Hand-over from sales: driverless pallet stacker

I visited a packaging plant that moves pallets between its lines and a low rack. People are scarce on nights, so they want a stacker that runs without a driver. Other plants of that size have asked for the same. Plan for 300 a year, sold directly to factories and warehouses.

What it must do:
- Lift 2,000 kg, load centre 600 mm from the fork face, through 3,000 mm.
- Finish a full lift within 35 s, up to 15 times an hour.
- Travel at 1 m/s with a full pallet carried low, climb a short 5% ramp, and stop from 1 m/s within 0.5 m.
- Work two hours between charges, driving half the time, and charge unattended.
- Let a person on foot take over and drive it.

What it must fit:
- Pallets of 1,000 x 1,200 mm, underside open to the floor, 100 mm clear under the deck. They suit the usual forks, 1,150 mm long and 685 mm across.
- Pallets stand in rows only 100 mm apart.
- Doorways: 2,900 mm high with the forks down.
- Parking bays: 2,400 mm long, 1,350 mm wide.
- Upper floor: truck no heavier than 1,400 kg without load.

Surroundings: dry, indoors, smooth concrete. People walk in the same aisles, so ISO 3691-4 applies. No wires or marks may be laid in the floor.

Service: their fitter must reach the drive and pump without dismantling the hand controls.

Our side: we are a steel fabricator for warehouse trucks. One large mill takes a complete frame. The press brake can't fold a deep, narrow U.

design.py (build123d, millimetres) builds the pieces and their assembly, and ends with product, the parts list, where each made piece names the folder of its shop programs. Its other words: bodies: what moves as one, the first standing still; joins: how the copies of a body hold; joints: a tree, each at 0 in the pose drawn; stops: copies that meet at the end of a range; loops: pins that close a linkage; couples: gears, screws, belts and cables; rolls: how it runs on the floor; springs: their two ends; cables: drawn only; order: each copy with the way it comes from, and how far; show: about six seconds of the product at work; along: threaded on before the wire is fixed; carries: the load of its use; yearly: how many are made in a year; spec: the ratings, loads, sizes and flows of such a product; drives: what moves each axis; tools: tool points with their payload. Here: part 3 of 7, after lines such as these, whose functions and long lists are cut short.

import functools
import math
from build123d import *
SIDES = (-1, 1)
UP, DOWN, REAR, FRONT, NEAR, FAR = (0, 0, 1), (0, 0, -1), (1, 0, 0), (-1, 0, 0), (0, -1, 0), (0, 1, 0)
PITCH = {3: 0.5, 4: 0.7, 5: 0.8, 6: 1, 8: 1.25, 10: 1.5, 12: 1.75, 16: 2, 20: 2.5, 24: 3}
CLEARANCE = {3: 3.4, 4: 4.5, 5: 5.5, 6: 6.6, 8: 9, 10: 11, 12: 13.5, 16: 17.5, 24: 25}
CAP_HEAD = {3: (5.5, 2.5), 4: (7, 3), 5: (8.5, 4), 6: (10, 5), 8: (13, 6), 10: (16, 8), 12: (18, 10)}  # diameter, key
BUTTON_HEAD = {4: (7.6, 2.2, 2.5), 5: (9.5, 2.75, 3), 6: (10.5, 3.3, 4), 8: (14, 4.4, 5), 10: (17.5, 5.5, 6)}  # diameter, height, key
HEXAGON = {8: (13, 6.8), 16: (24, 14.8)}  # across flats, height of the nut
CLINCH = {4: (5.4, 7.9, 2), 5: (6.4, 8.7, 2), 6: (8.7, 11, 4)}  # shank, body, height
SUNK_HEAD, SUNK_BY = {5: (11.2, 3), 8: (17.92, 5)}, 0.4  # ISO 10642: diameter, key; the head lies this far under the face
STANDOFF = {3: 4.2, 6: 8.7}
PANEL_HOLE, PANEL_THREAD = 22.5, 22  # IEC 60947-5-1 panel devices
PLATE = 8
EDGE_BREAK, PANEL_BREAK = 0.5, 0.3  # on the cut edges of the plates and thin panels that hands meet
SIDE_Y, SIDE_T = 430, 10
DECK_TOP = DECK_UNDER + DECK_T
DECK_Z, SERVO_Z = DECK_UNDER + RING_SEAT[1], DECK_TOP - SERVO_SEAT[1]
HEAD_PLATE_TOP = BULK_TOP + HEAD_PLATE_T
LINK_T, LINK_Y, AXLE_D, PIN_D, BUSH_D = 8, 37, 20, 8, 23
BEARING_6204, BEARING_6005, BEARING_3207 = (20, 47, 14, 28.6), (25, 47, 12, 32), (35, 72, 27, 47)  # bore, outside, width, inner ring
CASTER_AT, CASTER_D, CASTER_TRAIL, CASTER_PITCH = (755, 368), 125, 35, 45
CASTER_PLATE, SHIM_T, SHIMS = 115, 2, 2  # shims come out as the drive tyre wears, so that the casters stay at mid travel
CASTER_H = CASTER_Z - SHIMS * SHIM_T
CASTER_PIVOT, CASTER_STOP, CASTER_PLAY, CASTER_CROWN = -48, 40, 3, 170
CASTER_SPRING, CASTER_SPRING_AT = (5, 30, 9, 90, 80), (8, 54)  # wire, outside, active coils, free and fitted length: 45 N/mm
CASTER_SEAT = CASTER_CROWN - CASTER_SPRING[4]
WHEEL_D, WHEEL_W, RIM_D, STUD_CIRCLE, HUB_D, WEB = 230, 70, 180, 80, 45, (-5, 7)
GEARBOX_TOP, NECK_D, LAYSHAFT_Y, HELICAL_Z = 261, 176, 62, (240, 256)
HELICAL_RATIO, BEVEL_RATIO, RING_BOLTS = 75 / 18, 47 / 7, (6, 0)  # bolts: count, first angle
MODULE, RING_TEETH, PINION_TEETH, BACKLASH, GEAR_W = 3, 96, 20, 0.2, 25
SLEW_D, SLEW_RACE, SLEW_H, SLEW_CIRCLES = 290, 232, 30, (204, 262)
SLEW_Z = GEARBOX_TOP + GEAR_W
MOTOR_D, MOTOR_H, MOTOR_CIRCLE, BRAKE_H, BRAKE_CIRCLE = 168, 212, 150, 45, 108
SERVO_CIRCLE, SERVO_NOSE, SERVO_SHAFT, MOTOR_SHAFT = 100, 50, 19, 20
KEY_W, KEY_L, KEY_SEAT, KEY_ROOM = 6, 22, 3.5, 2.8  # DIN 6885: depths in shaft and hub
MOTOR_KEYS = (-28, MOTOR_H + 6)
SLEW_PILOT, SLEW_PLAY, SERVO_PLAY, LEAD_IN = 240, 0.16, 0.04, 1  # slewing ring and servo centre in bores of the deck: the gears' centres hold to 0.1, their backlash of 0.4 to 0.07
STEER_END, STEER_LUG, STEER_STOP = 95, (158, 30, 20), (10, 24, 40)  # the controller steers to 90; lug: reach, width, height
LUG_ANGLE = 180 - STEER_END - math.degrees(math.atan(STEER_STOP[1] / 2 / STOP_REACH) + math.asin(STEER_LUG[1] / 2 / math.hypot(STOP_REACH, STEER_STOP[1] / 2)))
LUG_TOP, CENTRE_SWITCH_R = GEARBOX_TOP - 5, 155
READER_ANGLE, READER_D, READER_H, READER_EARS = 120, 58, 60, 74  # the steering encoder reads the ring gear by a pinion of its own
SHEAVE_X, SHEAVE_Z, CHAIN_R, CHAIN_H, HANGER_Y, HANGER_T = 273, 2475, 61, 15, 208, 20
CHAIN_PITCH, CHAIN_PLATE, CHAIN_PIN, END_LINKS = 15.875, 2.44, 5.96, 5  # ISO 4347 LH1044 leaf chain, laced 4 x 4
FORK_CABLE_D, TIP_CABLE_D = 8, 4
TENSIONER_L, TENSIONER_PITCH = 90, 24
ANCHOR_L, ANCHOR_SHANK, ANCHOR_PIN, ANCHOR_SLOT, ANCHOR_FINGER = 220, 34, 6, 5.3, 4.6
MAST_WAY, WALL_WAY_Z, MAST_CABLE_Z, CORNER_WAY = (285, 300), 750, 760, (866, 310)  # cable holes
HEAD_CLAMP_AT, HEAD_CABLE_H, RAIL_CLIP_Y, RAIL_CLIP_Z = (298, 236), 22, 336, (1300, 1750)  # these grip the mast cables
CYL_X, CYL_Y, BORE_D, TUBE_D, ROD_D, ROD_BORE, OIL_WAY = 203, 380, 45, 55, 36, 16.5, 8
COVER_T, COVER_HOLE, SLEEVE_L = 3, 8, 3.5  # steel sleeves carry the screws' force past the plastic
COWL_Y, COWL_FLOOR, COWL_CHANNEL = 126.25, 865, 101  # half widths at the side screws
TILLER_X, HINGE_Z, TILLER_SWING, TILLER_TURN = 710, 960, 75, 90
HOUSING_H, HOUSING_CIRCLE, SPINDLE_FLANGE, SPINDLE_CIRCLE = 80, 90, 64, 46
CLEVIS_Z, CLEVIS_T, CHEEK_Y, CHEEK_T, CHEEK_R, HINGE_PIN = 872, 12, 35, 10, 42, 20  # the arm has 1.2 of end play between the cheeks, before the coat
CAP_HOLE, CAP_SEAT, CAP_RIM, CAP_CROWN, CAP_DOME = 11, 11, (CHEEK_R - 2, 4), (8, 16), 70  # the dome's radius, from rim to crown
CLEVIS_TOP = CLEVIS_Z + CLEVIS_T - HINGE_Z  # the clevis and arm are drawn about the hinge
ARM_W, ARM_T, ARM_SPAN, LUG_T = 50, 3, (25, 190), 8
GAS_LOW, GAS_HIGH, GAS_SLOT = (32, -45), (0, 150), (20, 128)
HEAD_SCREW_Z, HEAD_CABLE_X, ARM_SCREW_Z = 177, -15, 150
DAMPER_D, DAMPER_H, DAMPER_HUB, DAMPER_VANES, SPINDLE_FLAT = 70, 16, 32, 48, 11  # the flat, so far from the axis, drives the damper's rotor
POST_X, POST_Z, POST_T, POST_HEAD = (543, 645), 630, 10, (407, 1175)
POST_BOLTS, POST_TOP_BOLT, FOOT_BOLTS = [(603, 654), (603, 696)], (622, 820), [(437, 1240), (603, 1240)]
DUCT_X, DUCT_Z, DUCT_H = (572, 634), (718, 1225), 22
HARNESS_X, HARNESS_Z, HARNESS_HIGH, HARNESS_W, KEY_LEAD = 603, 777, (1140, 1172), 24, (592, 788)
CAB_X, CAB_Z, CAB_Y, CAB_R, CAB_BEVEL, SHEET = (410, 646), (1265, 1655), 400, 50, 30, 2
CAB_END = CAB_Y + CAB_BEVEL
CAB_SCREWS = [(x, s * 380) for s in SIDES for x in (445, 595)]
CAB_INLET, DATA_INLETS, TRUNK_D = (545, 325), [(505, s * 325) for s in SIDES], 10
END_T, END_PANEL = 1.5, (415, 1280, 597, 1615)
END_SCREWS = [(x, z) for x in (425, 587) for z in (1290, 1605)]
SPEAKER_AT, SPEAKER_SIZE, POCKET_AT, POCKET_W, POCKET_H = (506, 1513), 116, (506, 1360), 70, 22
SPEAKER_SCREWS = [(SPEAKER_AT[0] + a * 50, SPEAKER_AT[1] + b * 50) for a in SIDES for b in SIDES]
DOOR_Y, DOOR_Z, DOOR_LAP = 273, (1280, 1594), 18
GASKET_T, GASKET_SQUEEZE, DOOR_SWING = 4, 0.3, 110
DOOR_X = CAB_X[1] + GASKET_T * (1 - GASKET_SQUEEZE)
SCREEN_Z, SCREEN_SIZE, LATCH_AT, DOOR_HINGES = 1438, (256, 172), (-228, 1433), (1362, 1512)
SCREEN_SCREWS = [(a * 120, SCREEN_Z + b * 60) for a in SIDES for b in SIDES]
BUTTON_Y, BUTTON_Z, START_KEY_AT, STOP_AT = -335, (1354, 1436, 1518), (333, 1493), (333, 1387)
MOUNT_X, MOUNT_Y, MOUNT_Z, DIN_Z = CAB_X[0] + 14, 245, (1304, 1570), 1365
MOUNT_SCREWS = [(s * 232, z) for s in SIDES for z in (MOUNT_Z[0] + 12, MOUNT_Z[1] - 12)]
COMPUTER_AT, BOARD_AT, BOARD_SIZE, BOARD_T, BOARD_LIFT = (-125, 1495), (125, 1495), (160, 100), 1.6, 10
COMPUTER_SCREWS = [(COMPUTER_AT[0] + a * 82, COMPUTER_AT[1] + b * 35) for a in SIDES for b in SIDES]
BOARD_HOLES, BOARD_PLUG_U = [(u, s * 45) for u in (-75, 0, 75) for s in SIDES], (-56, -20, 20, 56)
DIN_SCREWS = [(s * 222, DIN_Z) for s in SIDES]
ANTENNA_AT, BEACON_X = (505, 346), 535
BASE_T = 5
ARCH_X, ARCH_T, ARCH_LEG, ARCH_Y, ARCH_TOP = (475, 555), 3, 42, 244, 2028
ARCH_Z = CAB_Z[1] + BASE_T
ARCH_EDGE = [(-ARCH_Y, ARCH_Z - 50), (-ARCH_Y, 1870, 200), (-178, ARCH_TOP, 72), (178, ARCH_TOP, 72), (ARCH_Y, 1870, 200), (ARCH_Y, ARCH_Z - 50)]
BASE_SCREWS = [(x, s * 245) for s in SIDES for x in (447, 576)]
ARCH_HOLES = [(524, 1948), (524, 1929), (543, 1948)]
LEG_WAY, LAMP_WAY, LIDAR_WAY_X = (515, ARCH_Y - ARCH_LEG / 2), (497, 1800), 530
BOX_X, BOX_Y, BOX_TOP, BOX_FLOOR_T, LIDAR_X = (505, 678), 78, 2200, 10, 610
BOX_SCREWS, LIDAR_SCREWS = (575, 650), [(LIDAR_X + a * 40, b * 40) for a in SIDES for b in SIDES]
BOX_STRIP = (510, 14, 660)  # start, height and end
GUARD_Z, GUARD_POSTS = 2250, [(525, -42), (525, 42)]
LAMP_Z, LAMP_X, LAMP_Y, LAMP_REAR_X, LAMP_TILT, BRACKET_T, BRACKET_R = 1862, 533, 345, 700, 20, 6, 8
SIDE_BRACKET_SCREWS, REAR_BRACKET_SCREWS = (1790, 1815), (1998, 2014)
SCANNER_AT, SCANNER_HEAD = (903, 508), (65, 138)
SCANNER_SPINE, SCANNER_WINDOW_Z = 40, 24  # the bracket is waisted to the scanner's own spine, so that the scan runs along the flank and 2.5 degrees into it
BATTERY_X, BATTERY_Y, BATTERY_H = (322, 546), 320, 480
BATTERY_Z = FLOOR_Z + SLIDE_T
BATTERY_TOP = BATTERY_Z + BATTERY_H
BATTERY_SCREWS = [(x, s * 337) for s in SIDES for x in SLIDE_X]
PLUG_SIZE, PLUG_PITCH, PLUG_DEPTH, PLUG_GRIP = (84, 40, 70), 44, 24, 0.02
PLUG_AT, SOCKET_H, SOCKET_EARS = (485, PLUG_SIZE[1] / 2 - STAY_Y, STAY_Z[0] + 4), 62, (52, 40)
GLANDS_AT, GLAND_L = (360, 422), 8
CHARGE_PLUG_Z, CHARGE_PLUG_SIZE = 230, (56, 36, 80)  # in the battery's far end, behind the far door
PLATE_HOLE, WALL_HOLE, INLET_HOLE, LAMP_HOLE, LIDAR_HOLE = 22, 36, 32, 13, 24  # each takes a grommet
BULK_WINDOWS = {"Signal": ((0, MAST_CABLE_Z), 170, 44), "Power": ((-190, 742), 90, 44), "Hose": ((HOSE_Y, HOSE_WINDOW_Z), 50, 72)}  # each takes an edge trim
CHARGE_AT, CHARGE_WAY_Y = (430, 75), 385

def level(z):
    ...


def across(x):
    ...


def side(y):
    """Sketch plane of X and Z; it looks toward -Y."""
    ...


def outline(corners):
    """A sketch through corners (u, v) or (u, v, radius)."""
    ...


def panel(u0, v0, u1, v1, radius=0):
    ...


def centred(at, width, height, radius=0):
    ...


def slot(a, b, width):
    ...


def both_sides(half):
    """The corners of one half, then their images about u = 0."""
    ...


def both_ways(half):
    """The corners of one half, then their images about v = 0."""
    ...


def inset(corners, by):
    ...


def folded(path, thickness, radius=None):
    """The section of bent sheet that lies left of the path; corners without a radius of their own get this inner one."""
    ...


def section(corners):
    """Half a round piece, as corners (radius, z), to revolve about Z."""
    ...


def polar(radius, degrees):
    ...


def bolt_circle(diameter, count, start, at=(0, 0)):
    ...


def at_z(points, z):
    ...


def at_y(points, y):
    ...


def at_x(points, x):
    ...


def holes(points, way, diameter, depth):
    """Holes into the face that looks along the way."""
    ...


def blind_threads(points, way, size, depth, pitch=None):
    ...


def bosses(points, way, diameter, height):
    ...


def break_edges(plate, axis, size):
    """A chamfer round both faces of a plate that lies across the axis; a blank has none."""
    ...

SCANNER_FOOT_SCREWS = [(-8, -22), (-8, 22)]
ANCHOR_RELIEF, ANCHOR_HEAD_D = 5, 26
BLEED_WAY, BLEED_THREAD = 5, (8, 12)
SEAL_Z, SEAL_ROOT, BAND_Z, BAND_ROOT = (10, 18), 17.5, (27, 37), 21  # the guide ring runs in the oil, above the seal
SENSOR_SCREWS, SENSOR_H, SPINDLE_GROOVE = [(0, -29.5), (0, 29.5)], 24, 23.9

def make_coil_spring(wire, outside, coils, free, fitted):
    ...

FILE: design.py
def make_caster_spring():
    return make_coil_spring(*CASTER_SPRING)


def make_clevis_base():
    with BuildPart() as part:
        extrude(level(CLEVIS_TOP - CLEVIS_T) * outline(both_ways([(-48, 52, 15), (92, 52, 25)])), CLEVIS_T)
        holes(at_z(bolt_circle(SPINDLE_CIRCLE, 4, 45), CLEVIS_TOP), UP, CLEARANCE[8], CLEVIS_T)
        holes([(0, 0, CLEVIS_TOP)], UP, 12, CLEVIS_T)
    return part.part


def make_clevis_cheek():
    with BuildPart() as part:
        with BuildSketch(side(0)):
            Circle(CHEEK_R)
            Polygon((-CHEEK_R, 0), (-CHEEK_R, CLEVIS_TOP), (82, CLEVIS_TOP), (82, -48), polar(CHEEK_R, 35), align=None)
            Circle(HINGE_PIN / 2, mode=Mode.SUBTRACT)
            with Locations(GAS_LOW):
                Circle(PIN_D / 2 + 1, mode=Mode.SUBTRACT)  # passes the gas spring's pin
        extrude(amount=CHEEK_T / 2, both=True)
    return part.part


def make_clevis_front():
    """The arm stands against it, and the lugs' heels meet it when the arm is down. It is welded to the base and to both cheeks, from the front."""
    with BuildPart() as part:
        extrude(across(-ARM_W / 2 - PLATE) * panel(-CHEEK_Y, CLEVIS_TOP, CHEEK_Y, 34), PLATE)
    return part.part


def make_clevis_back():
    with BuildPart() as part:
        extrude(across(74) * panel(-CHEEK_Y, CLEVIS_TOP, CHEEK_Y, -48), PLATE)
    return part.part


def make_spring_ear():
    with BuildPart() as part:
        x, z = GAS_LOW
        extrude(side(0) * outline([(x - 7, CLEVIS_TOP), (x + 20, CLEVIS_TOP), (x + 9, z + 9, 7), (x - 9, z + 9, 7)]), 3, both=True)
        holes(at_y([GAS_LOW], -3), NEAR, PIN_D, 6)
    return part.part


def make_tiller_arm():
    with BuildPart() as part:
        extrude(level(ARM_SPAN[0]) * centred((0, 0), ARM_W, ARM_W, 2 * ARM_T), ARM_SPAN[1] - ARM_SPAN[0])
        extrude(level(ARM_SPAN[0]) * centred((0, 0), ARM_W - 2 * ARM_T, ARM_W - 2 * ARM_T, ARM_T), ARM_SPAN[1] - ARM_SPAN[0], mode=Mode.SUBTRACT)
        extrude(across(ARM_W / 2) * slot((0, 0), (0, GAS_SLOT[1] - GAS_SLOT[0] / 2), GAS_SLOT[0]), -ARM_T - 1, mode=Mode.SUBTRACT)
        holes(at_y([GAS_HIGH], -ARM_W / 2), NEAR, 8.2, ARM_W)
        holes([(0, -ARM_W / 2, HEAD_SCREW_Z)], NEAR, CLEARANCE[6], ARM_W)
        holes([(ARM_W / 2, 0, ARM_SCREW_Z)], REAR, 5, ARM_T)
    return part.part


def make_arm_lug():
    with BuildPart() as part:
        r = ARM_W / 2
        flat = polar(r, 180 + TILLER_SWING)
        heel = Vector(flat) + Vector(polar(18, 270 + TILLER_SWING))
        with BuildSketch(side(0)):
            Circle(r)
            Polygon((-r, 0), flat, (heel.X, heel.Y), polar(r, -20), (r, 0), (17, 60), (-17, 60), align=None)
            Circle(BUSH_D / 2, mode=Mode.SUBTRACT)
        extrude(amount=LUG_T / 2, both=True)
    return part.part


PIN_HALF, PIN_THREAD = CHEEK_Y + CHEEK_T - 0.3, (8, 18)


def make_hinge_pin():
    with BuildPart() as part:
        Cylinder((HINGE_PIN - 0.05) / 2, 2 * PIN_HALF)
        chamfer(part.edges().filter_by(GeomType.CIRCLE), 1)
        for s in SIDES:
            blind_threads([(0, 0, s * PIN_HALF)], (0, 0, s), *PIN_THREAD)
    return part.part


def make_hinge_cap():
    with BuildPart() as part:
        with BuildSketch(Plane.XZ):
            with BuildLine():
                Polyline(CAP_CROWN, (CAP_CROWN[0], CAP_SEAT), (CAP_HOLE / 2, CAP_SEAT), (CAP_HOLE / 2, 0), (CAP_RIM[0], 0), CAP_RIM)
                RadiusArc(CAP_CROWN, CAP_RIM, CAP_DOME)
            make_face()
        revolve(axis=Axis.Z)
    return part.part


# ---- Posts and cabinet


def make_post(edge=EDGE_BREAK):
    with BuildPart() as part:
        corners = [(POST_X[0], POST_Z), (POST_X[1], POST_Z), (POST_X[1], CAB_Z[0]), (POST_HEAD[0], CAB_Z[0]), (*POST_HEAD, 8), (POST_X[0], POST_HEAD[1], 115)]
        extrude(side(0) * outline(corners), POST_T / 2, both=True)
        break_edges(part, Axis.Y, edge)
        for ends in ([(HARNESS_X - 18, HARNESS_Z + 2), (HARNESS_X - 4, HARNESS_Z + 10)], [(HARNESS_X, z) for z in HARNESS_HIGH]):
            extrude(side(0) * slot(*ends, HARNESS_W), POST_T, both=True, mode=Mode.SUBTRACT)
        holes(at_y(POST_BOLTS, -POST_T), NEAR, CLEARANCE[10], 2 * POST_T)
        holes(at_y(FOOT_BOLTS, -POST_T), NEAR, CLEARANCE[8], 2 * POST_T)
        holes(at_y([POST_TOP_BOLT], -POST_T), NEAR, 10, 2 * POST_T)
    return part.part

def make_post_duct():
    """Its open side lies on Z = 0; it runs along Y."""
    with BuildPart() as part:
        w, end = (DUCT_X[1] - DUCT_X[0]) / 2, (DUCT_Z[1] - DUCT_Z[0]) / 2
        knee, flat = end - DUCT_H, w - 2 * SHEET
        extrude(side(0) * folded([(w, 0), (w, DUCT_H), (-w, DUCT_H), (-w, 0)], SHEET, SHEET), knee - 5, both=True)
        extrude(across(0) * folded([(end - 2, 2), (knee, DUCT_H), (-knee, DUCT_H), (2 - end, 2)], SHEET, SHEET), flat, both=True)
        for s in SIDES:
            extrude(across(s * (w - SHEET / 2)) * outline(both_sides([(end - 1, 0), (knee + 6, DUCT_H - 7), (knee - 5, DUCT_H - 7)])), SHEET / 2, both=True)
    return part.part


FOOT_T, FOOT_HALF, FOOT_MIDDLE = 5, 108, (FOOT_BOLTS[0][0] + FOOT_BOLTS[1][0]) / 2


def make_cabinet_foot():
    """An angle: Y = 0 lies on the post, Z = 0 under the cabinet. Drawn about its middle, so that it serves both sides."""
    with BuildPart() as part:
        extrude(across(0) * folded([(0, -50), (0, 0), (-78, 0)], FOOT_T, 6), FOOT_HALF, both=True)
        holes([(x - FOOT_MIDDLE, 0, z - CAB_Z[0]) for x, z in FOOT_BOLTS], FAR, CLEARANCE[8], FOOT_T)
        holes([(x - FOOT_MIDDLE, y - SIDE_Y, 0) for x, y in CAB_SCREWS if y > 0], UP, CLEARANCE[6], FOOT_T)
    return part.part


def make_foot_gusset():
    """In the corner of the cabinet foot."""
    with BuildPart() as part:
        t = -FOOT_T
        extrude(across(0) * outline([(t, t - 7), (t, -50), (-28, -50), (-72, -22), (-72, t), (t - 7, t)]), FOOT_T / 2, both=True)
        holes([(-FOOT_T, y, -16) for y in (-20, -62)], FRONT, CLEARANCE[6], 2 * FOOT_T)
    return part.part


HINGE_Y, HINGE_LEAF, KNUCKLE_X = DOOR_Y + 2, 6, 7
DOOR_LEAF_SCREWS, FIXED_LEAF_SCREWS = ([(HINGE_Y + s * 14, z + v) for z in DOOR_HINGES for v in (-14, 14)] for s in SIDES)


def make_cabinet_shell():
    with BuildPart() as part:
        (x0, x1), (z0, z1) = CAB_X, CAB_Z
        extrude(side(0) * folded([(x0 + SHEET, z0), (x1, z0), (x1, z1, CAB_R), (x0, z1)], SHEET, SHEET), CAB_Y, both=True)
        reach = CAB_END - SHEET - 0.3
        extrude(level(z0) * outline(both_ways([(x0 + SHEET, reach), (x1 - CAB_BEVEL - 4, reach), (x1 - 6, CAB_Y + 2), (x1 - 6, CAB_Y - 1)])), SHEET)
        extrude(across(x1) * panel(DOOR_LAP - DOOR_Y, DOOR_Z[0] + DOOR_LAP, DOOR_Y - DOOR_LAP, DOOR_Z[1] - DOOR_LAP, 8), -SHEET, mode=Mode.SUBTRACT)
        holes(at_x([(BUTTON_Y, z) for z in BUTTON_Z] + [START_KEY_AT, STOP_AT], x1), REAR, PANEL_HOLE, SHEET)
        holes(at_x(FIXED_LEAF_SCREWS, x1), REAR, CLINCH[4][0], SHEET)
        holes(at_z(CAB_SCREWS, z0), DOWN, CLINCH[6][0], SHEET)
        holes([(CAB_INLET[0], s * CAB_INLET[1], z0) for s in SIDES], DOWN, INLET_HOLE, SHEET)
        holes(at_z(DATA_INLETS, z0), DOWN, PLATE_HOLE, SHEET)
        holes(at_z(BASE_SCREWS, z1), UP, CLINCH[6][0], SHEET)
        holes([(ANTENNA_AT[0], s * ANTENNA_AT[1], z1) for s in SIDES], UP, PANEL_HOLE, SHEET)
        holes([(LEG_WAY[0], s * LEG_WAY[1], z1) for s in SIDES], UP, 28, SHEET)
        holes([(BEACON_X, 0, z1)], UP, 36, SHEET)
    return part.part


def make_cabinet_back():
    with BuildPart() as part:
        reach, top = CAB_END - SHEET - 0.3, CAB_Z[1] - SHEET
        extrude(across(CAB_X[0]) * outline(both_sides([(reach, CAB_Z[0]), (reach, top - CAB_BEVEL - 1), (CAB_Y - 2, top)])), SHEET)
        holes(at_x(MOUNT_SCREWS, CAB_X[0]), FRONT, STANDOFF[6], SHEET)
    return part.part


def end_form(wall):
    """The cabinet's end as a full body that rises along Z from the shell's rim."""
    rim = [(300, 1100), (CAB_X[1], 1100), (CAB_X[1], CAB_Z[1], CAB_R), (300, CAB_Z[1])]
    with BuildPart() as part:
        loft([level(z) * outline(inset(rim, z + wall * math.sqrt(2))) for z in (-10, CAB_BEVEL - wall)], ruled=True)
        fillet([e for e in part.faces().sort_by(Axis.Z)[-1].edges() if e.center().X > 380 and e.center().Y > 1200], 6 - wall)
    return part.part


END_OPENING = (437, 1302, 575, 1593, 8)


def make_near_end():
    with BuildPart() as part:
        add(end_form(0))
        add(end_form(SHEET), mode=Mode.SUBTRACT)
        extrude(panel(CAB_X[0], CAB_Z[0] + 0.2, 700, 1700), CAB_BEVEL, mode=Mode.INTERSECT)
        extrude(panel(*END_OPENING), CAB_BEVEL, mode=Mode.SUBTRACT)
        holes(at_z(END_SCREWS, CAB_BEVEL), UP, CLINCH[4][0], SHEET)
    return part.part


def make_far_end():
    with BuildPart() as part:
        add(mirror(make_near_end(), Plane.XY, mode=Mode.PRIVATE))
    return part.part


def make_end_panel(edge=PANEL_BREAK):
    with BuildPart() as part:
        extrude(side(0) * panel(*END_PANEL, 4), END_T / 2, both=True)
        break_edges(part, Axis.Y, edge)
        extrude(side(0) * centred(POCKET_AT, POCKET_W - 2 * END_T, POCKET_W - 2 * END_T, 1), END_T, both=True, mode=Mode.SUBTRACT)
        holes(at_y(END_SCREWS, -END_T), NEAR, CLEARANCE[4], 2 * END_T)
        holes(at_y(SPEAKER_SCREWS, -END_T), NEAR, CLINCH[4][0], 2 * END_T)
        holes(at_y([SPEAKER_AT], -END_T), NEAR, 92, 2 * END_T)
    return part.part


def make_stop_pocket():
    """A folded tray; its rim lies on Z = 0."""
    with BuildPart() as part:
        w = POCKET_W / 2
        trough = folded([(-w, 0), (-w, -POCKET_H), (w, -POCKET_H), (w, 0)], END_T, END_T)
        extrude(side(0) * trough, w - 2 * END_T, both=True)
        extrude(across(0) * trough, w - 2 * END_T, both=True)
        holes([(0, 0, -POCKET_H)], DOWN, PANEL_HOLE, END_T)
    return part.part


def make_cabinet_door(edge=PANEL_BREAK):
    with BuildPart() as part:
        extrude(across(DOOR_X) * panel(-DOOR_Y, DOOR_Z[0], DOOR_Y, DOOR_Z[1], 3), SHEET)
        break_edges(part, Axis.X, edge)
        extrude(across(DOOR_X) * centred((0, SCREEN_Z), SCREEN_SIZE[0] - 32, SCREEN_SIZE[1] - 20, 3), SHEET, mode=Mode.SUBTRACT)
        holes(at_x(SCREEN_SCREWS, DOOR_X), FRONT, CLEARANCE[4], SHEET)
        holes(at_x(DOOR_LEAF_SCREWS, DOOR_X), FRONT, CLINCH[4][0], SHEET)
        holes(at_x([LATCH_AT], DOOR_X), FRONT, PANEL_HOLE, SHEET)
    return part.part


def make_door_gasket():
    """Drawn as thick as it is cut; the shut door squeezes it."""
    with BuildPart() as part:
        extrude(across(DOOR_X) * panel(2 - DOOR_Y, DOOR_Z[0] + 2, DOOR_Y - 1, DOOR_Z[1] - 2, 3), -GASKET_T)
        extrude(across(DOOR_X) * panel(12 - DOOR_Y, DOOR_Z[0] + 12, DOOR_Y - 7, DOOR_Z[1] - 12, 3), -GASKET_T, mode=Mode.SUBTRACT)
    return part.part


MOUNT_T = 4


def board_posts():
    return [(BOARD_AT[0] + u, BOARD_AT[1] + v) for u, v in BOARD_HOLES]


def make_mounting_plate():
    with BuildPart() as part:
        extrude(across(MOUNT_X) * panel(-MOUNT_Y, MOUNT_Z[0], MOUNT_Y, MOUNT_Z[1], 5), MOUNT_T)
        holes(at_x(MOUNT_SCREWS, MOUNT_X), FRONT, CLEARANCE[6], MOUNT_T)
        holes(at_x(COMPUTER_SCREWS + DIN_SCREWS, MOUNT_X), FRONT, 4, MOUNT_T)
        holes(at_x(board_posts(), MOUNT_X), FRONT, STANDOFF[3], MOUNT_T)
    return part.part


def make_relay_board():
    with BuildPart() as part:
        extrude(centred((0, 0), *BOARD_SIZE), BOARD_T)
        holes(at_z(BOARD_HOLES, BOARD_T), UP, 3.2, BOARD_T)
    return part.part


# ---- Arch, lidar box, lamp and scanner brackets


def make_arch_base():
    with BuildPart() as part:
        extrude(level(CAB_Z[1]) * panel(432, -260, 590, 260, 6), BASE_T)
        holes(at_z(BASE_SCREWS, ARCH_Z), UP, CLEARANCE[6], BASE_T)
        holes([(LEG_WAY[0], s * LEG_WAY[1], ARCH_Z) for s in SIDES], UP, 28, BASE_T)
        holes([(BEACON_X, 0, ARCH_Z)], UP, PANEL_HOLE, BASE_T)
    return part.part


def arch_path(inside):
    """The arch's line this far inside its outer face, from the far foot over to the near one."""
    (y0, _), *bends, (y1, _) = inset(ARCH_EDGE, inside)
    return [(y1, ARCH_Z), *reversed(bends), (y0, ARCH_Z)]


def make_arch_plate():
    with BuildPart() as part:
        extrude(across(0) * folded(arch_path(0), ARCH_LEG), ARCH_T)
        holes([(0, 0, z) for z in REAR_BRACKET_SCREWS], FRONT, CLINCH[5][0], ARCH_T)
    return part.part


def make_outer_wrap():
    with BuildPart() as part:
        extrude(across(ARCH_X[0] + ARCH_T) * folded(arch_path(0), ARCH_T), ARCH_X[1] - ARCH_X[0] - 2 * ARCH_T)
        for s in SIDES:
            holes([(LAMP_X, s * ARCH_Y, z) for z in SIDE_BRACKET_SCREWS], (0, s, 0), CLINCH[5][0], ARCH_T)
            holes(at_y([LAMP_WAY], s * ARCH_Y), (0, s, 0), LAMP_HOLE, ARCH_T)
            (y0, z0, _), (y1, z1, _) = ARCH_EDGE[1:3]
            slope = (y1 - y0) / (z1 - z0)
            holes([(x, -s * (y0 + slope * (z - z0)), z) for x, z in ARCH_HOLES], (0, s, slope), 6, ARCH_T)
        holes([(LIDAR_WAY_X, 0, ARCH_TOP)], UP, LIDAR_HOLE, ARCH_T)
    return part.part


def make_inner_wrap():
    with BuildPart() as part:
        extrude(across(ARCH_X[0] + ARCH_T) * folded(arch_path(ARCH_LEG - ARCH_T), ARCH_T), ARCH_X[1] - ARCH_X[0] - 2 * ARCH_T)
        holes([(LIDAR_WAY_X, 0, ARCH_TOP - ARCH_LEG)], DOWN, LAMP_HOLE, ARCH_T)
    return part.part


def make_lidar_floor():
    with BuildPart() as part:
        inner = BOX_Y - SHEET
        extrude(level(ARCH_TOP) * outline(both_ways([(BOX_X[0] + SHEET, inner), (BOX_X[1] - SHEET, inner, 4)])), BOX_FLOOR_T)
        holes(at_z(LIDAR_SCREWS, ARCH_TOP), DOWN, CLEARANCE[6], BOX_FLOOR_T)
        holes([(LIDAR_WAY_X, 0, ARCH_TOP)], DOWN, LIDAR_HOLE, BOX_FLOOR_T)
        for s in SIDES:
            blind_threads([(x, s * inner, ARCH_TOP + BOX_FLOOR_T / 2) for x in BOX_SCREWS], (0, s, 0), 4, 10)
    return part.part


def lidar_wall(path):
    with BuildPart() as part:
        extrude(level(ARCH_TOP) * folded(path, SHEET, SHEET), BOX_TOP - ARCH_TOP)
        for k in range(5):
            extrude(side(0) * slot((528 + 30 * k, 2144), (538 + 30 * k, 2111), 7), BOX_Y, both=True, mode=Mode.SUBTRACT)
        for y in (-45, -15, 15, 45):
            extrude(across(BOX_X[1]) * slot((y, 2111), (y, 2146), 7), -SHEET, mode=Mode.SUBTRACT)
        holes([(x, -BOX_Y, ARCH_TOP + BOX_FLOOR_T / 2) for x in BOX_SCREWS], NEAR, CLEARANCE[4], 2 * BOX_Y)
    return part.part


def make_lidar_box():
    return lidar_wall([(BOX_X[0], -BOX_Y), (BOX_X[1], -BOX_Y), (BOX_X[1], BOX_Y - SHEET)])


def make_lidar_side():
    """The far wall is welded on, as the brake can't fold so deep a U"""
    return lidar_wall([(BOX_X[1], BOX_Y), (BOX_X[0], BOX_Y)])


def make_box_strip():
    """It lies along the box's lower edge, under the screws' heads."""
    with BuildPart() as part:
        start, height, end = BOX_STRIP
        extrude(side(0) * panel(start, ARCH_TOP, end, ARCH_TOP + height, 2), SHEET / 2, both=True)
        holes([(x, -SHEET, ARCH_TOP + BOX_FLOOR_T / 2) for x in BOX_SCREWS], NEAR, CLEARANCE[4], 2 * SHEET)
    return part.part


def make_lidar_lid():
    with BuildPart() as part:
        x0, x1 = BOX_X
        extrude(side(0) * folded([(x1 - 2 * SHEET, BOX_TOP), (x0, BOX_TOP), (x0, ARCH_TOP)], SHEET, SHEET), BOX_Y - SHEET, both=True)
        holes([(LIDAR_X, 0, BOX_TOP)], UP, 98, SHEET)
        holes(at_z(GUARD_POSTS, BOX_TOP), UP, CLEARANCE[5], SHEET)
    return part.part


def make_lidar_guard():
    with BuildPart() as part:
        extrude(level(GUARD_Z) * panel(505, -62, 662, 62, 8), SHEET)
        holes(at_z(GUARD_POSTS, GUARD_Z), DOWN, CLEARANCE[5], SHEET)
    return part.part


def lamp_bracket(leg, reach, width, screws):
    """An angle about its corner: the arm's top is Z = 0 and runs along +X; the leg's screws lie at these heights."""
    with BuildPart() as part:
        path = [(reach + 22, 0), (0, 0), (0, leg)] if leg < 0 else [(0, leg), (0, -BRACKET_T), (reach + 22, -BRACKET_T)]
        extrude(side(0) * folded(path, BRACKET_T, BRACKET_R), width / 2, both=True)
        holes([(0, 0, z - LAMP_Z) for z in screws], FRONT, CLEARANCE[5], BRACKET_T)
        holes([(reach, 0, 0)], UP, CLEARANCE[8], BRACKET_T)
    return part.part


def make_side_lamp_bracket():
    return lamp_bracket(SIDE_BRACKET_SCREWS[0] - LAMP_Z - 12, LAMP_Y - ARCH_Y, 36, SIDE_BRACKET_SCREWS)


def make_rear_lamp_bracket():
    return lamp_bracket(REAR_BRACKET_SCREWS[1] - LAMP_Z + 10, LAMP_REAR_X - ARCH_X[1], 44, REAR_BRACKET_SCREWS)


SCANNER_BACK_SCREWS, SCANNER_SIDE_SCREW = [(-25, 105), (25, 105)], (-22, 78)
SCANNER_BRACKET_X = -32 - BRACKET_T


def make_scanner_bracket():
    """+X looks out over the corner."""
    with BuildPart() as part:
        extrude(side(0) * folded([(SCANNER_BRACKET_X, SCANNER_HEAD[1] + 8), (SCANNER_BRACKET_X, 0), (20, 0)], BRACKET_T, BRACKET_R), 42, both=True)
        for s in SIDES:
            waist = panel(s * SCANNER_SPINE / 2, SCANNER_WINDOW_Z - 1, s * 60, SCANNER_HEAD[0] + 2, BRACKET_T)
            extrude(across(SCANNER_BRACKET_X) * waist, BRACKET_T, mode=Mode.SUBTRACT)
        holes(at_z(SCANNER_FOOT_SCREWS, 0), DOWN, 5, BRACKET_T)
        holes(at_x(SCANNER_BACK_SCREWS, SCANNER_BRACKET_X), FRONT, CLEARANCE[5], BRACKET_T)
        holes([(SCANNER_BRACKET_X, 0, 80)], FRONT, 18, BRACKET_T)
    return part.part


def make_scanner_guard():
    with BuildPart() as part:
        low, top = SCANNER_HEAD
        extrude(level(low) * folded([(-32, -42), (38, -42), (38, 42), (-32, 42)], SHEET, SHEET), top - low + 3)
        extrude(across(38) * slot((-18, 98), (18, 98), 6), -SHEET, mode=Mode.SUBTRACT)
        extrude(side(0) * slot((-14, 98), (20, 98), 6), 42, both=True, mode=Mode.SUBTRACT)
        holes(at_y([SCANNER_SIDE_SCREW, (SCANNER_SIDE_SCREW[0], 125)], -42), NEAR, CLEARANCE[4], 84)
    return part.part


# ---- Standard parts


def key_socket(z, across_flats, depth):
    with BuildSketch() as sketch:
        RegularPolygon(across_flats / 2, 6, major_radius=False)
    extrude(level(z) * sketch.sketch, -depth, mode=Mode.SUBTRACT)


def shank(size, length):
    return [(size / 2, 0), (size / 2, 0.5 - length), (size / 2 - 0.5, -length), (0, -length)]


@functools.cache
def make_cap_screw(size, length):
    head, key = CAP_HEAD[size]
    with BuildPart() as part:
        revolve(section([(0, size), (head / 2 - size / 12, size), (head / 2, size * 0.9), (head / 2, 0), *shank(size, length)]), Axis.Z)
        key_socket(size, key, size / 2)
    return part.part


@functools.cache
def make_button_screw(size, length):
    head, height, key = BUTTON_HEAD[size]
    with BuildPart() as part:
        revolve(section([(0, height), (head * 0.38, height, height), (head / 2, height / 6), (head / 2, 0), *shank(size, length)]), Axis.Z)
        key_socket(height, key, height / 2)
    return part.part


def make_sunk_screw(size, length):
    head, key = SUNK_HEAD[size]
    with BuildPart() as part:
        revolve(section([(0, 0), (head / 2, 0), (size / 2, (size - head) / 2), *shank(size, length)[1:]]), Axis.Z)
        key_socket(0, key, size / 2.5)
    return part.part


@functools.cache
def make_nut(across_flats, height, bore):
    with BuildPart() as part:
        with BuildSketch():
            RegularPolygon(across_flats / 2, 6, major_radius=False)
            if bore:
                Circle(bore / 2, mode=Mode.SUBTRACT)
        extrude(amount=height)
    return part.part


def make_lock_nut():
    with BuildPart() as part:
        add(make_nut(*HEXAGON[8], 8))
        revolve(section([(4, 0), (6.1, 0), (6.1, 8.3), (5.2, 9.2), (4, 9.2)]), Axis.Z)
    return part.part


@functools.cache
def make_hex_bolt(size, length):
    with BuildPart() as part:
        add(make_nut(HEXAGON[size][0], 10, 0))
        revolve(section([(0, 0), *shank(size, length)]), Axis.Z)
    return part.part


@functools.cache
def make_ring(bore, outside, height):
    """Washers, spacers, bushes, standoffs, spring pins and bearing rings."""
    with BuildPart() as part:
        revolve(section([(bore / 2, 0), (outside / 2, 0), (outside / 2, height), (bore / 2, height)]), Axis.Z)
    return part.part


@functools.cache
def make_stepped(*steps, bore=0):
    """A round bought piece from steps (diameter, z from, z to)."""
    with BuildPart() as part:
        for diameter, z0, z1 in steps:
            bosses([(0, 0, z0)], UP, diameter, z1 - z0)
        if bore:
            holes([(0, 0, 500)], UP, bore, 1000)
    return part.part


COWL_STANDOFF = COWL_FLOOR - COVER_T - HEAD_PLATE_TOP


def make_cowl_standoff():
    with BuildPart() as part:
        add(make_nut(10, COWL_STANDOFF, 0))
        revolve(section([(0, 0), *shank(6, 10)]), Axis.Z)
        holes([(0, 0, COWL_STANDOFF)], UP, 6, 12)
    return part.part


def make_clinch_nut(size):
    shank_d, body, height = CLINCH[size]
    return make_stepped((shank_d, -0.9, 0), (body, 0, height), bore=size)


def inner_ring(bearing):
    return make_ring(bearing[0], bearing[3], bearing[2])


def outer_ring(bearing):
    return make_ring(bearing[3] + 0.1, bearing[1], bearing[2])


@functools.cache
def make_circlip(groove, outside, thickness):
    with BuildPart() as part:
        add(make_ring(groove, outside, thickness))
        extrude(panel(0, -2, outside, 2), thickness, mode=Mode.SUBTRACT)
    return part.part


def make_set_screw(length):
    with BuildPart() as part:
        revolve(section([(0, 0), *shank(8, length)]), Axis.Z)
        key_socket(0, 4, 4)
    return part.part


def make_piston_seal():
    """A U-cup on the groove's floor, its lips toward the oil and drawn as they are before fitting."""
    with BuildPart() as part:
        r0, r1, lip, height = SEAL_ROOT, BORE_D / 2, 0.4, 7
        revolve(section([(r0, 0), (r1 - 0.2, 0), (r1 + lip, height), (r1 - 1.5, height), ((r0 + r1) / 2, height / 2), (r0 + 1.5, height), (r0 - lip, height)]), Axis.Z)
    return part.part


def make_bleed_screw():
    """Z = 0 is the cap's face; its tip closes the cross hole."""
    with BuildPart() as part:
        size, depth = BLEED_THREAD
        add(make_stepped((6.5, -depth - 3 * PITCH[size], 2 - depth), (size, 2 - depth, 2), (5, 6, 11)))
        add(Pos(Z=2) * make_nut(10, 4, 0))
    return part.part


def make_anchor_pin():
    groove = ANCHOR_HEAD_D + 0.2
    return make_stepped((9, -2, 0), (ANCHOR_PIN, 0, groove), (5, groove, groove + 0.75), (ANCHOR_PIN, groove + 0.75, groove + 3))


def make_chain_end():
    """The chain's last links; Z = 0 is the anchor's pin. Inner links have two packs of two plates, outer ones a pack and two single plates."""
    inner, outer = [(s * 2.03, 2) for s in SIDES], [(0, 2), *[(s * 3.56, 1) for s in SIDES]]  # middle and thickness, in plates
    with BuildPart() as part:
        with BuildSketch(mode=Mode.PRIVATE) as plate:
            with Locations((0, 0), (0, CHAIN_PITCH)):
                Circle(CHAIN_H / 2)
            Rectangle(CHAIN_H - 4, CHAIN_PITCH, align=(Align.CENTER, Align.MIN))
        for k in range(END_LINKS):
            for middle, plates in outer if k % 2 else inner:
                extrude(Pos(Z=k * CHAIN_PITCH) * (side(middle * CHAIN_PLATE) * plate.sketch), plates * CHAIN_PLATE / 2, both=True)
            bosses([(0, -4.6 * CHAIN_PLATE, (k + 1) * CHAIN_PITCH)], FAR, CHAIN_PIN, 9.2 * CHAIN_PLATE)
        holes([(0, -CHAIN_H, 0)], NEAR, ANCHOR_PIN + 0.05, 2 * CHAIN_H)
    return part.part


def make_tensioner():
    """Z = 0 lies under the anchor beam. Its spring draws a split clamp, which grips both cables, down the tube"""
    with BuildPart() as part:
        extrude(slot((0, -TENSIONER_PITCH), (0, TENSIONER_PITCH), 14), -4)
        bosses([(0, 0, 0)], DOWN, 34, TENSIONER_L)
        holes([(0, 0, 0)], UP, 24, TENSIONER_L - 20)
        for y, d in ((-5, FORK_CABLE_D), (5, TIP_CABLE_D)):
            holes([(0, y, 0)], UP, d, TENSIONER_L)
        holes([(0, s * TENSIONER_PITCH, 0) for s in SIDES], UP, CLEARANCE[5], 4)
    return part.part


def make_edge_trim(name):
    """About the middle of a window in the bulkhead, on its front face."""
    with BuildPart() as part:
        _, width, height = BULK_WINDOWS[name]
        extrude(across(0) * centred((0, 0), width, height, 20), PLATE)
        extrude(across(0) * centred((0, 0), width + 6, height + 6, 23), -1.5)
        extrude(across(0) * centred((0, 0), width - 3, height - 3, 18.5), PLATE, both=True, mode=Mode.SUBTRACT)
    return part.part


def make_head_clamp():
    """About its screw; the cable runs along Y."""
    with BuildPart() as part:
        cable_x = MAST_WAY[0] - HEAD_CLAMP_AT[0]
        extrude(side(0) * panel(cable_x - 8, 0, 7, 30, 2), 6, both=True)
        holes([(cable_x, -6, HEAD_CABLE_H)], NEAR, FORK_CABLE_D, 12)
        holes([(0, 0, 0)], DOWN, CLEARANCE[5], 30)
    return part.part


def make_rail_clip():
    """About its screw; the cables run along Y under its tongue."""
    with BuildPart() as part:
        extrude(side(0) * outline([(6, 0), (6, 4), (-6, 4), (-6, 11.5, 2), (-33, 11.5, 5), (-33, 0), (-31, 0), (-31, 9.5, 3), (-8, 9.5), (-8, 0)]), 6, both=True)
        holes([(0, 0, 0)], DOWN, CLEARANCE[5], 4)
    return part.part


def make_flange_nut():
    with BuildPart() as part:
        add(make_nut(18, 12, 12))
        add(make_ring(12, 26, 2))
    return part.part


def keyway(shaft, z, length):
    """On +X, from its floor in the shaft to its roof in the hub."""
    extrude(level(z) * panel(shaft / 2 - KEY_SEAT, -KEY_W / 2, shaft / 2 + KEY_ROOM, KEY_W / 2), length, mode=Mode.SUBTRACT)


def make_shaft_key():
    """X = 0 lies on the shaft's face."""
    with BuildPart() as part:
        extrude(panel(-KEY_SEAT, -KEY_W / 2, KEY_W - KEY_SEAT, KEY_W / 2), KEY_L)
    return part.part


# ---- Bought units of the drive, about the steering axis on the floor

AXLE_Z = WHEEL_D / 2


def make_gearbox():
    with BuildPart() as part:
        bosses([(0, 40, AXLE_Z)], FAR, 150, 75)
        bosses([(0, 24, AXLE_Z)], FAR, 90, 101)
        extrude(level(AXLE_Z) * panel(-58, 40, 58, 112, 20), AXLE_Z + 10)
        bosses([(0, 0, GEARBOX_TOP - 25)], UP, 232, 25)
        bosses([(0, 0, GEARBOX_TOP)], UP, NECK_D, DECK_Z - GEARBOX_TOP)
        reach, width, height = STEER_LUG
        for s in SIDES:  # stop lugs; the far one is the centre switch's flag
            extrude(Pos(Z=LUG_TOP) * Rot(Z=s * LUG_ANGLE) * panel(100, -width / 2, reach, width / 2), -height)
        bosses(at_y(bolt_circle(128, 8, 22.5, (0, AXLE_Z))[3:], 115), FAR, 12, 6)
        holes([(0, 24, AXLE_Z)], NEAR, 50.1, 70)
        holes([(0, 0, DECK_Z)], UP, 32, 4)
        holes([(0, 0, DECK_Z - 3.9)], UP, 44.1, DECK_Z - 3.9 - HELICAL_Z[1])
        holes([(0, LAYSHAFT_Y + 10.1, AXLE_Z)], NEAR, 134.4, 12.4)
        for y, diameter, low in ((0, 24.2, HELICAL_Z[0] - 0.1), (LAYSHAFT_Y, 100, HELICAL_Z[0] - 0.1), (LAYSHAFT_Y, 20.1, AXLE_Z + 49.9)):
            holes([(0, y, HELICAL_Z[1] + 0.1)], UP, diameter, HELICAL_Z[1] + 0.1 - low)
        blind_threads(at_z(bolt_circle(SLEW_CIRCLES[0], *RING_BOLTS), GEARBOX_TOP), UP, 10, 18)
        blind_threads(at_z(bolt_circle(MOTOR_CIRCLE, 4, 45), DECK_Z), UP, 8, 18)
    return part.part


def make_gearbox_output():
    """Along Z like the rim: shaft, crown wheel, wheel flange, spigot and five studs."""
    with BuildPart() as part:
        add(make_stepped((HUB_D, WEB[0] - 3, WEB[1]), (108, WEB[1], 23.5), (50, 23.5, 93.5), (134, LAYSHAFT_Y + 10.3, LAYSHAFT_Y + 22.3)))
        bosses(at_z(bolt_circle(STUD_CIRCLE, 5, 0), WEB[1]), DOWN, 12, 30)
    return part.part


def make_gearbox_input():
    with BuildPart() as part:
        add(make_stepped((23.8, HELICAL_Z[0], HELICAL_Z[1] + 0.2), (44, HELICAL_Z[1] + 0.2, DECK_Z - 4)))
        holes([(0, 0, DECK_Z)], UP, MOTOR_SHAFT + 0.02, 35)
        keyway(MOTOR_SHAFT, DECK_Z - 35, 35)
    return part.part


def make_gearbox_layshaft():
    """The helical wheel above, the spiral bevel pinion below."""
    return make_stepped((20, AXLE_Z + 50, HELICAL_Z[0]), (99.8, *HELICAL_Z))


def make_drive_tyre():
    with BuildPart() as part:
        revolve(section(both_ways([(RIM_D / 2, WHEEL_W / 2), (WHEEL_D / 2, WHEEL_W / 2 - 3, 5)])), Axis.Z)
    return part.part


def make_slewing_inner():
    with BuildPart() as part:
        add(make_stepped((SLEW_RACE - 8, 0, SLEW_H), (SLEW_RACE + 4, 12, 22), bore=NECK_D + 0.1))
        holes(at_z(bolt_circle(SLEW_CIRCLES[0], *RING_BOLTS), 0), DOWN, CLEARANCE[10], SLEW_H)
    return part.part


def make_slewing_outer():
    with BuildPart() as part:
        bosses([(0, 0, 4)], UP, SLEW_D, SLEW_H)
        bosses([(0, 0, 4 + SLEW_H)], UP, SLEW_PILOT, 5)
        holes([(0, 0, 4)], DOWN, SLEW_RACE - 7.9, SLEW_H + 5)
        holes([(0, 0, 11.95)], DOWN, SLEW_RACE + 4.1, 10.1)
        holes(at_z(bolt_circle(SLEW_CIRCLES[1], 8, 22.5), 4), DOWN, 10, SLEW_H)
    return part.part


def make_motor_stator():
    """Z = 0 is its flange."""
    with BuildPart() as part:
        bosses([(0, 0, 0)], UP, MOTOR_D, MOTOR_H)
        with PolarLocations(MOTOR_D / 2, 24, 7.5), Locations((0, 0, MOTOR_H / 2)):
            Box(12, 7, MOTOR_H - 60, mode=Mode.SUBTRACT)
        holes(at_z(bolt_circle(MOTOR_CIRCLE + 4, 4, 45), MOTOR_H), UP, 22, MOTOR_H - 12)
        holes(at_z(bolt_circle(MOTOR_CIRCLE, 4, 45), 12), UP, CLEARANCE[8], 12)
        extrude(level(MOTOR_H - 30) * panel(70, -38, 108, 38, 5), 30)
        bosses([(96, y, MOTOR_H) for y in (-24, 0, 24)], UP, 10, 14)
        holes([(0, 0, MOTOR_H)], UP, 20.1, MOTOR_H)
        holes([(0, 0, MOTOR_H - 30)], UP, 91, MOTOR_H - 60)
        blind_threads(at_z(bolt_circle(BRAKE_CIRCLE, 3, 60), MOTOR_H), UP, 6, 14)
    return part.part


def make_motor_rotor():
    with BuildPart() as part:
        add(make_stepped((MOTOR_SHAFT, -30, MOTOR_H + BRAKE_H + 15), (90, 30.1, MOTOR_H - 30.1)))
        for z in MOTOR_KEYS:
            keyway(MOTOR_SHAFT, z, KEY_L)
    return part.part


def make_brake_disc():
    with BuildPart() as part:
        add(make_stepped((40, 3, 30), (96, 9, 15), bore=MOTOR_SHAFT + 0.02))
        keyway(MOTOR_SHAFT, 0, BRAKE_H)
    return part.part


def make_brake():
    with BuildPart() as part:
        add(make_stepped((126, 0, 8), (118, 8, 16), (126, 16, BRAKE_H), bore=20.2))
        holes([(0, 0, 0)], DOWN, 40.1, 30.1)
        holes([(0, 0, 8.9)], DOWN, 96.1, 6.2)
        holes(at_z(bolt_circle(BRAKE_CIRCLE, 3, 60), BRAKE_H), UP, CLEARANCE[6], BRAKE_H)
        blind_threads(at_z(SENSOR_SCREWS, BRAKE_H), UP, 4, 10)
    return part.part


def make_angle_sensor(bore):
    """A hollow-shaft encoder on two ears; the recess clears a circlip."""
    with BuildPart() as part:
        bosses([(0, 0, 0)], UP, 48, SENSOR_H)
        extrude(slot(*SENSOR_SCREWS, 12), 4)
        extrude(level(6) * panel(-34, -7, -20, 7), 14)
        holes([(0, 0, SENSOR_H)], UP, bore, SENSOR_H)
        holes([(0, 0, 0)], DOWN, 38, 3)
        holes(at_z(SENSOR_SCREWS, 4), UP, CLEARANCE[4], 4)
    return part.part


DAMPER_ROOM = (7, 13)

def make_damper_case():
    """Z = 0 lies on the tiller's housing; the recess clears the circlip."""
    with BuildPart() as part:
        bosses([(0, 0, 0)], UP, DAMPER_D, DAMPER_H)
        holes([(0, 0, 0)], DOWN, DAMPER_HUB + 0.1, DAMPER_H)
        holes([(0, 0, 0)], DOWN, 38, 3)
        holes([(0, 0, DAMPER_ROOM[0] - 0.05)], DOWN, DAMPER_VANES + 0.1, DAMPER_ROOM[1] - DAMPER_ROOM[0] + 0.1)
        holes(at_z(SENSOR_SCREWS, 0), DOWN, CLEARANCE[4], DAMPER_H)
    return part.part


def make_damper_rotor():
    with BuildPart() as part:
        add(make_stepped((DAMPER_HUB, 4.5, DAMPER_H - 0.5), (DAMPER_VANES, *DAMPER_ROOM)))
        with BuildSketch():
            Circle(BEARING_6005[0] / 2 + 0.04)
            with Locations((SPINDLE_FLAT + 0.04, 0)):
                Rectangle(DAMPER_HUB, DAMPER_HUB, align=(Align.MIN, Align.CENTER), mode=Mode.SUBTRACT)
        extrude(amount=DAMPER_H, mode=Mode.SUBTRACT)
    return part.part


NOSE_Z = SLEW_Z + 6


def make_steering_encoder():
    """Z = 0 lies on the deck: its nose holds the bearings of a shaft like the servo's; the socket is on top."""
    with BuildPart() as part:
        r, low = SERVO_NOSE / 2, NOSE_Z - DECK_TOP
        revolve(section([(0, low), (r - LEAD_IN, low), (r, low + LEAD_IN), (r, 0), (READER_D / 2, 0), (READER_D / 2, READER_H, 3), (7, READER_H), (7, READER_H + 8), (0, READER_H + 8)]), Axis.Z)
        ears = bolt_circle(READER_EARS, 2, 0)
        extrude(slot(*ears, 14), 5)
        holes([(0, 0, low)], DOWN, 24.1, 60)
        holes(at_z(ears, 5), UP, CLEARANCE[5], 5)
    return part.part


def make_steering_servo():
    """Z = 0 lies on its seat in the deck: nose below; planetary stage, motor and absolute encoder above."""
    with BuildPart() as part:
        extrude(centred((0, 0), 86, 86, 6), 10)
        add(make_stepped((SERVO_NOSE, NOSE_Z - SERVO_Z, 0), (80, 10, 105), (56, 215, 245)))
        extrude(level(105) * centred((0, 0), 62, 62, 8), 110)
        extrude(level(170) * panel(-48, -14, -30, 14), 30)
        holes([(0, 0, NOSE_Z - SERVO_Z)], DOWN, 24.1, 60)
        holes(at_z(bolt_circle(SERVO_CIRCLE, 4, 45), 10), UP, CLEARANCE[6], 10)
    return part.part


def make_steering_shaft():
    """Z = 0 is the pinion's underside."""
    with BuildPart() as part:
        add(make_stepped((SERVO_SHAFT, 0.5, GEAR_W), (24, GEAR_W, GEAR_W + 65.9)))
        keyway(SERVO_SHAFT, 0.5, KEY_L)
        blind_threads([(0, 0, 0.5)], DOWN, 6, 16)
    return part.part


def make_barrel_sensor(thread, length):
    """Its face is Z = 0 and looks down; the plug is at the top."""
    return make_stepped((thread, 0, length), (thread - 3, length, length + 12))


def make_caster_top():
    with BuildPart() as part:
        extrude(level(CASTER_H - 6) * centred((0, 0), CASTER_PLATE, CASTER_PLATE, 10), 6)
        add(make_stepped((88, CASTER_H - 18, CASTER_H - 6), (30, CASTER_H - 31, CASTER_H - 18), (40, CASTER_H - 35, CASTER_H - 31)))
        holes([(a * CASTER_PITCH, b * CASTER_PITCH, CASTER_H) for a in SIDES for b in SIDES], UP, CLEARANCE[10], 6)
    return part.part


CASTER_AXLE_Z, CASTER_PINS = CASTER_D / 2, ((CASTER_PIVOT, 14), (CASTER_PIVOT + CASTER_STOP, 10))  # pivot and stop: x, diameter
CASTER_SPRINGS = [(CASTER_SPRING_AT[0], s * CASTER_SPRING_AT[1]) for s in SIDES]
SPRING_GUIDE_D = CASTER_SPRING[1] - 2 * CASTER_SPRING[0] - 1


def make_caster_fork():
    with BuildPart() as part:
        top, low = CASTER_H - 18.1, CASTER_AXLE_Z - 16
        extrude(side(0) * outline([(-42, top), (42, top), (42, CASTER_CROWN - 10), (8, 110), (8, low, 12), (CASTER_PIVOT - 16, low, 14), (CASTER_PIVOT - 16, 110)]), 31, both=True)
        extrude(level(CASTER_CROWN) * slot(*CASTER_SPRINGS, CASTER_SPRING[1] + 2), top - CASTER_CROWN)
        extrude(level(0) * panel(-70, -26, 110, 26), CASTER_CROWN + 0.1, mode=Mode.SUBTRACT)
        holes([(0, 0, top)], UP, 30.1, 14)
        bosses(at_z(CASTER_SPRINGS, CASTER_CROWN), DOWN, SPRING_GUIDE_D, 3)
        for x, diameter in CASTER_PINS:
            for s in SIDES:
                bosses([(x, s * 31, CASTER_AXLE_Z)], (0, s, 0), diameter, 5)
    return part.part


def make_caster_arm():
    """Two side plates on the wheel's axle, each with a spring seat; a pin of the fork in a wider hole ends the travel."""
    with BuildPart() as part:
        x, y = CASTER_SPRING_AT
        for s in SIDES:
            plate = [(CASTER_PIVOT - 14, -15, 12), (CASTER_TRAIL + 16, -15, 12), (CASTER_TRAIL + 16, 15, 12), (x + 16, 27), (x - 16, 27), (CASTER_PIVOT - 14, 15, 12)]
            extrude(Pos(Z=CASTER_AXLE_Z) * (side(s * 33.6) * outline(plate)), 2.5, both=True)
            extrude(level(CASTER_SEAT) * outline([(x - 16, s * 31.1), (x + 16, s * 31.1), (x + 16, s * (y + 16), 14), (x - 16, s * (y + 16), 14)]), -8)
            bosses([(CASTER_TRAIL, s * 26, CASTER_AXLE_Z)], (0, s, 0), 24, 5.1)
        bosses([(CASTER_TRAIL, -36, CASTER_AXLE_Z)], FAR, 15, 72)
        bosses(at_z(CASTER_SPRINGS, CASTER_SEAT), UP, SPRING_GUIDE_D, 3)
        for (x, diameter), play in zip(CASTER_PINS, (0.025, CASTER_PLAY)):
            holes([(x, -40, CASTER_AXLE_Z)], NEAR, diameter + 2 * play, 80)
    return part.part


def make_caster_wheel():
    with BuildPart() as part:
        revolve(section(both_ways([(7.55, 25.9), (16, 25.9), (20, 20), (46, 20), (48, 25), (CASTER_D / 2, 24, 5)])), Axis.Z)
    return part.part


# ---- Bought units of the supply and the hydraulics


CHARGE_PORT = Plane((CHARGE_AT[0], BATTERY_Y, CHARGE_PLUG_Z), x_dir=REAR, z_dir=FAR)


def make_battery():
    with BuildPart() as part:
        x0, x1 = BATTERY_X
        extrude(level(BATTERY_Z) * panel(x0, -BATTERY_Y, x1, BATTERY_Y, 8), BATTERY_H)
        extrude(level(BATTERY_Z) * panel(x0 + 15, -BATTERY_Y - 32, x1 - 15, BATTERY_Y + 32, 5), 6)
        for k, diameter in ((-1, 26), (0, 14), (1, 26)):  # glands of its leads and of the BMS's
            bosses([(GLANDS_AT[0], -BATTERY_Y, GLANDS_AT[1] + k * PLUG_PITCH / 2)], NEAR, diameter, GLAND_L)
        extrude(CHARGE_PORT * plug_face(CHARGE_PLUG_SIZE), -PLUG_DEPTH - 1, mode=Mode.SUBTRACT)
        for s in SIDES:
            extrude(level(BATTERY_TOP) * centred((388, s * 80), 50, 110, 10), 10)  # folding handles
            bow = [((x0 + x1) / 2 + u, s * (BATTERY_Y + v)) for u, v in ((-60, 0), (-60, 42), (60, 42), (60, 0))]
            extrude(level(BATTERY_Z + 200) * folded(bow[::s], 8, 8), 20)  # end handles
        holes(at_z(BATTERY_SCREWS, BATTERY_Z + 6), UP, CLEARANCE[8], 6)
    return part.part


def plug_face(size, grip=0):
    """Two cut corners key a plug."""
    u, v = size[0] / 2 - 4, size[1] / 2 - 4
    return outline(inset(both_sides([(u, -v), (u, v - 8), (u - 8, v)]), -grip))


def make_plug(size):
    """Z = 0 lies on its socket; two ribs take the fingers."""
    with BuildPart() as part:
        width, depth, length = size
        extrude(centred((0, 0), width, depth, 6), length)
        extrude(plug_face(size, PLUG_GRIP), -PLUG_DEPTH)
        extrude(side(0) * centred((0, length - 20), width + 36, 12, 4), depth / 2 - 6, both=True)
    return part.part


def make_battery_plug():
    return make_plug(PLUG_SIZE)


def make_charge_plug():
    return make_plug(CHARGE_PLUG_SIZE)


def make_battery_socket():
    """Z = 0 is its mouth, which looks along +Z; its ears lie on +Y."""
    with BuildPart() as part:
        (width, depth, _), (reach, back) = PLUG_SIZE, SOCKET_EARS
        extrude(centred((0, 0), width, depth, 6), -SOCKET_H)
        extrude(side(depth / 2) * slot((-reach, -back), (reach, -back), 20), 6)
        extrude(plug_face(PLUG_SIZE), -PLUG_DEPTH - 1, mode=Mode.SUBTRACT)
        holes([(s * reach, depth / 2, -back) for s in SIDES], FAR, CLEARANCE[6], 6)
    return part.part
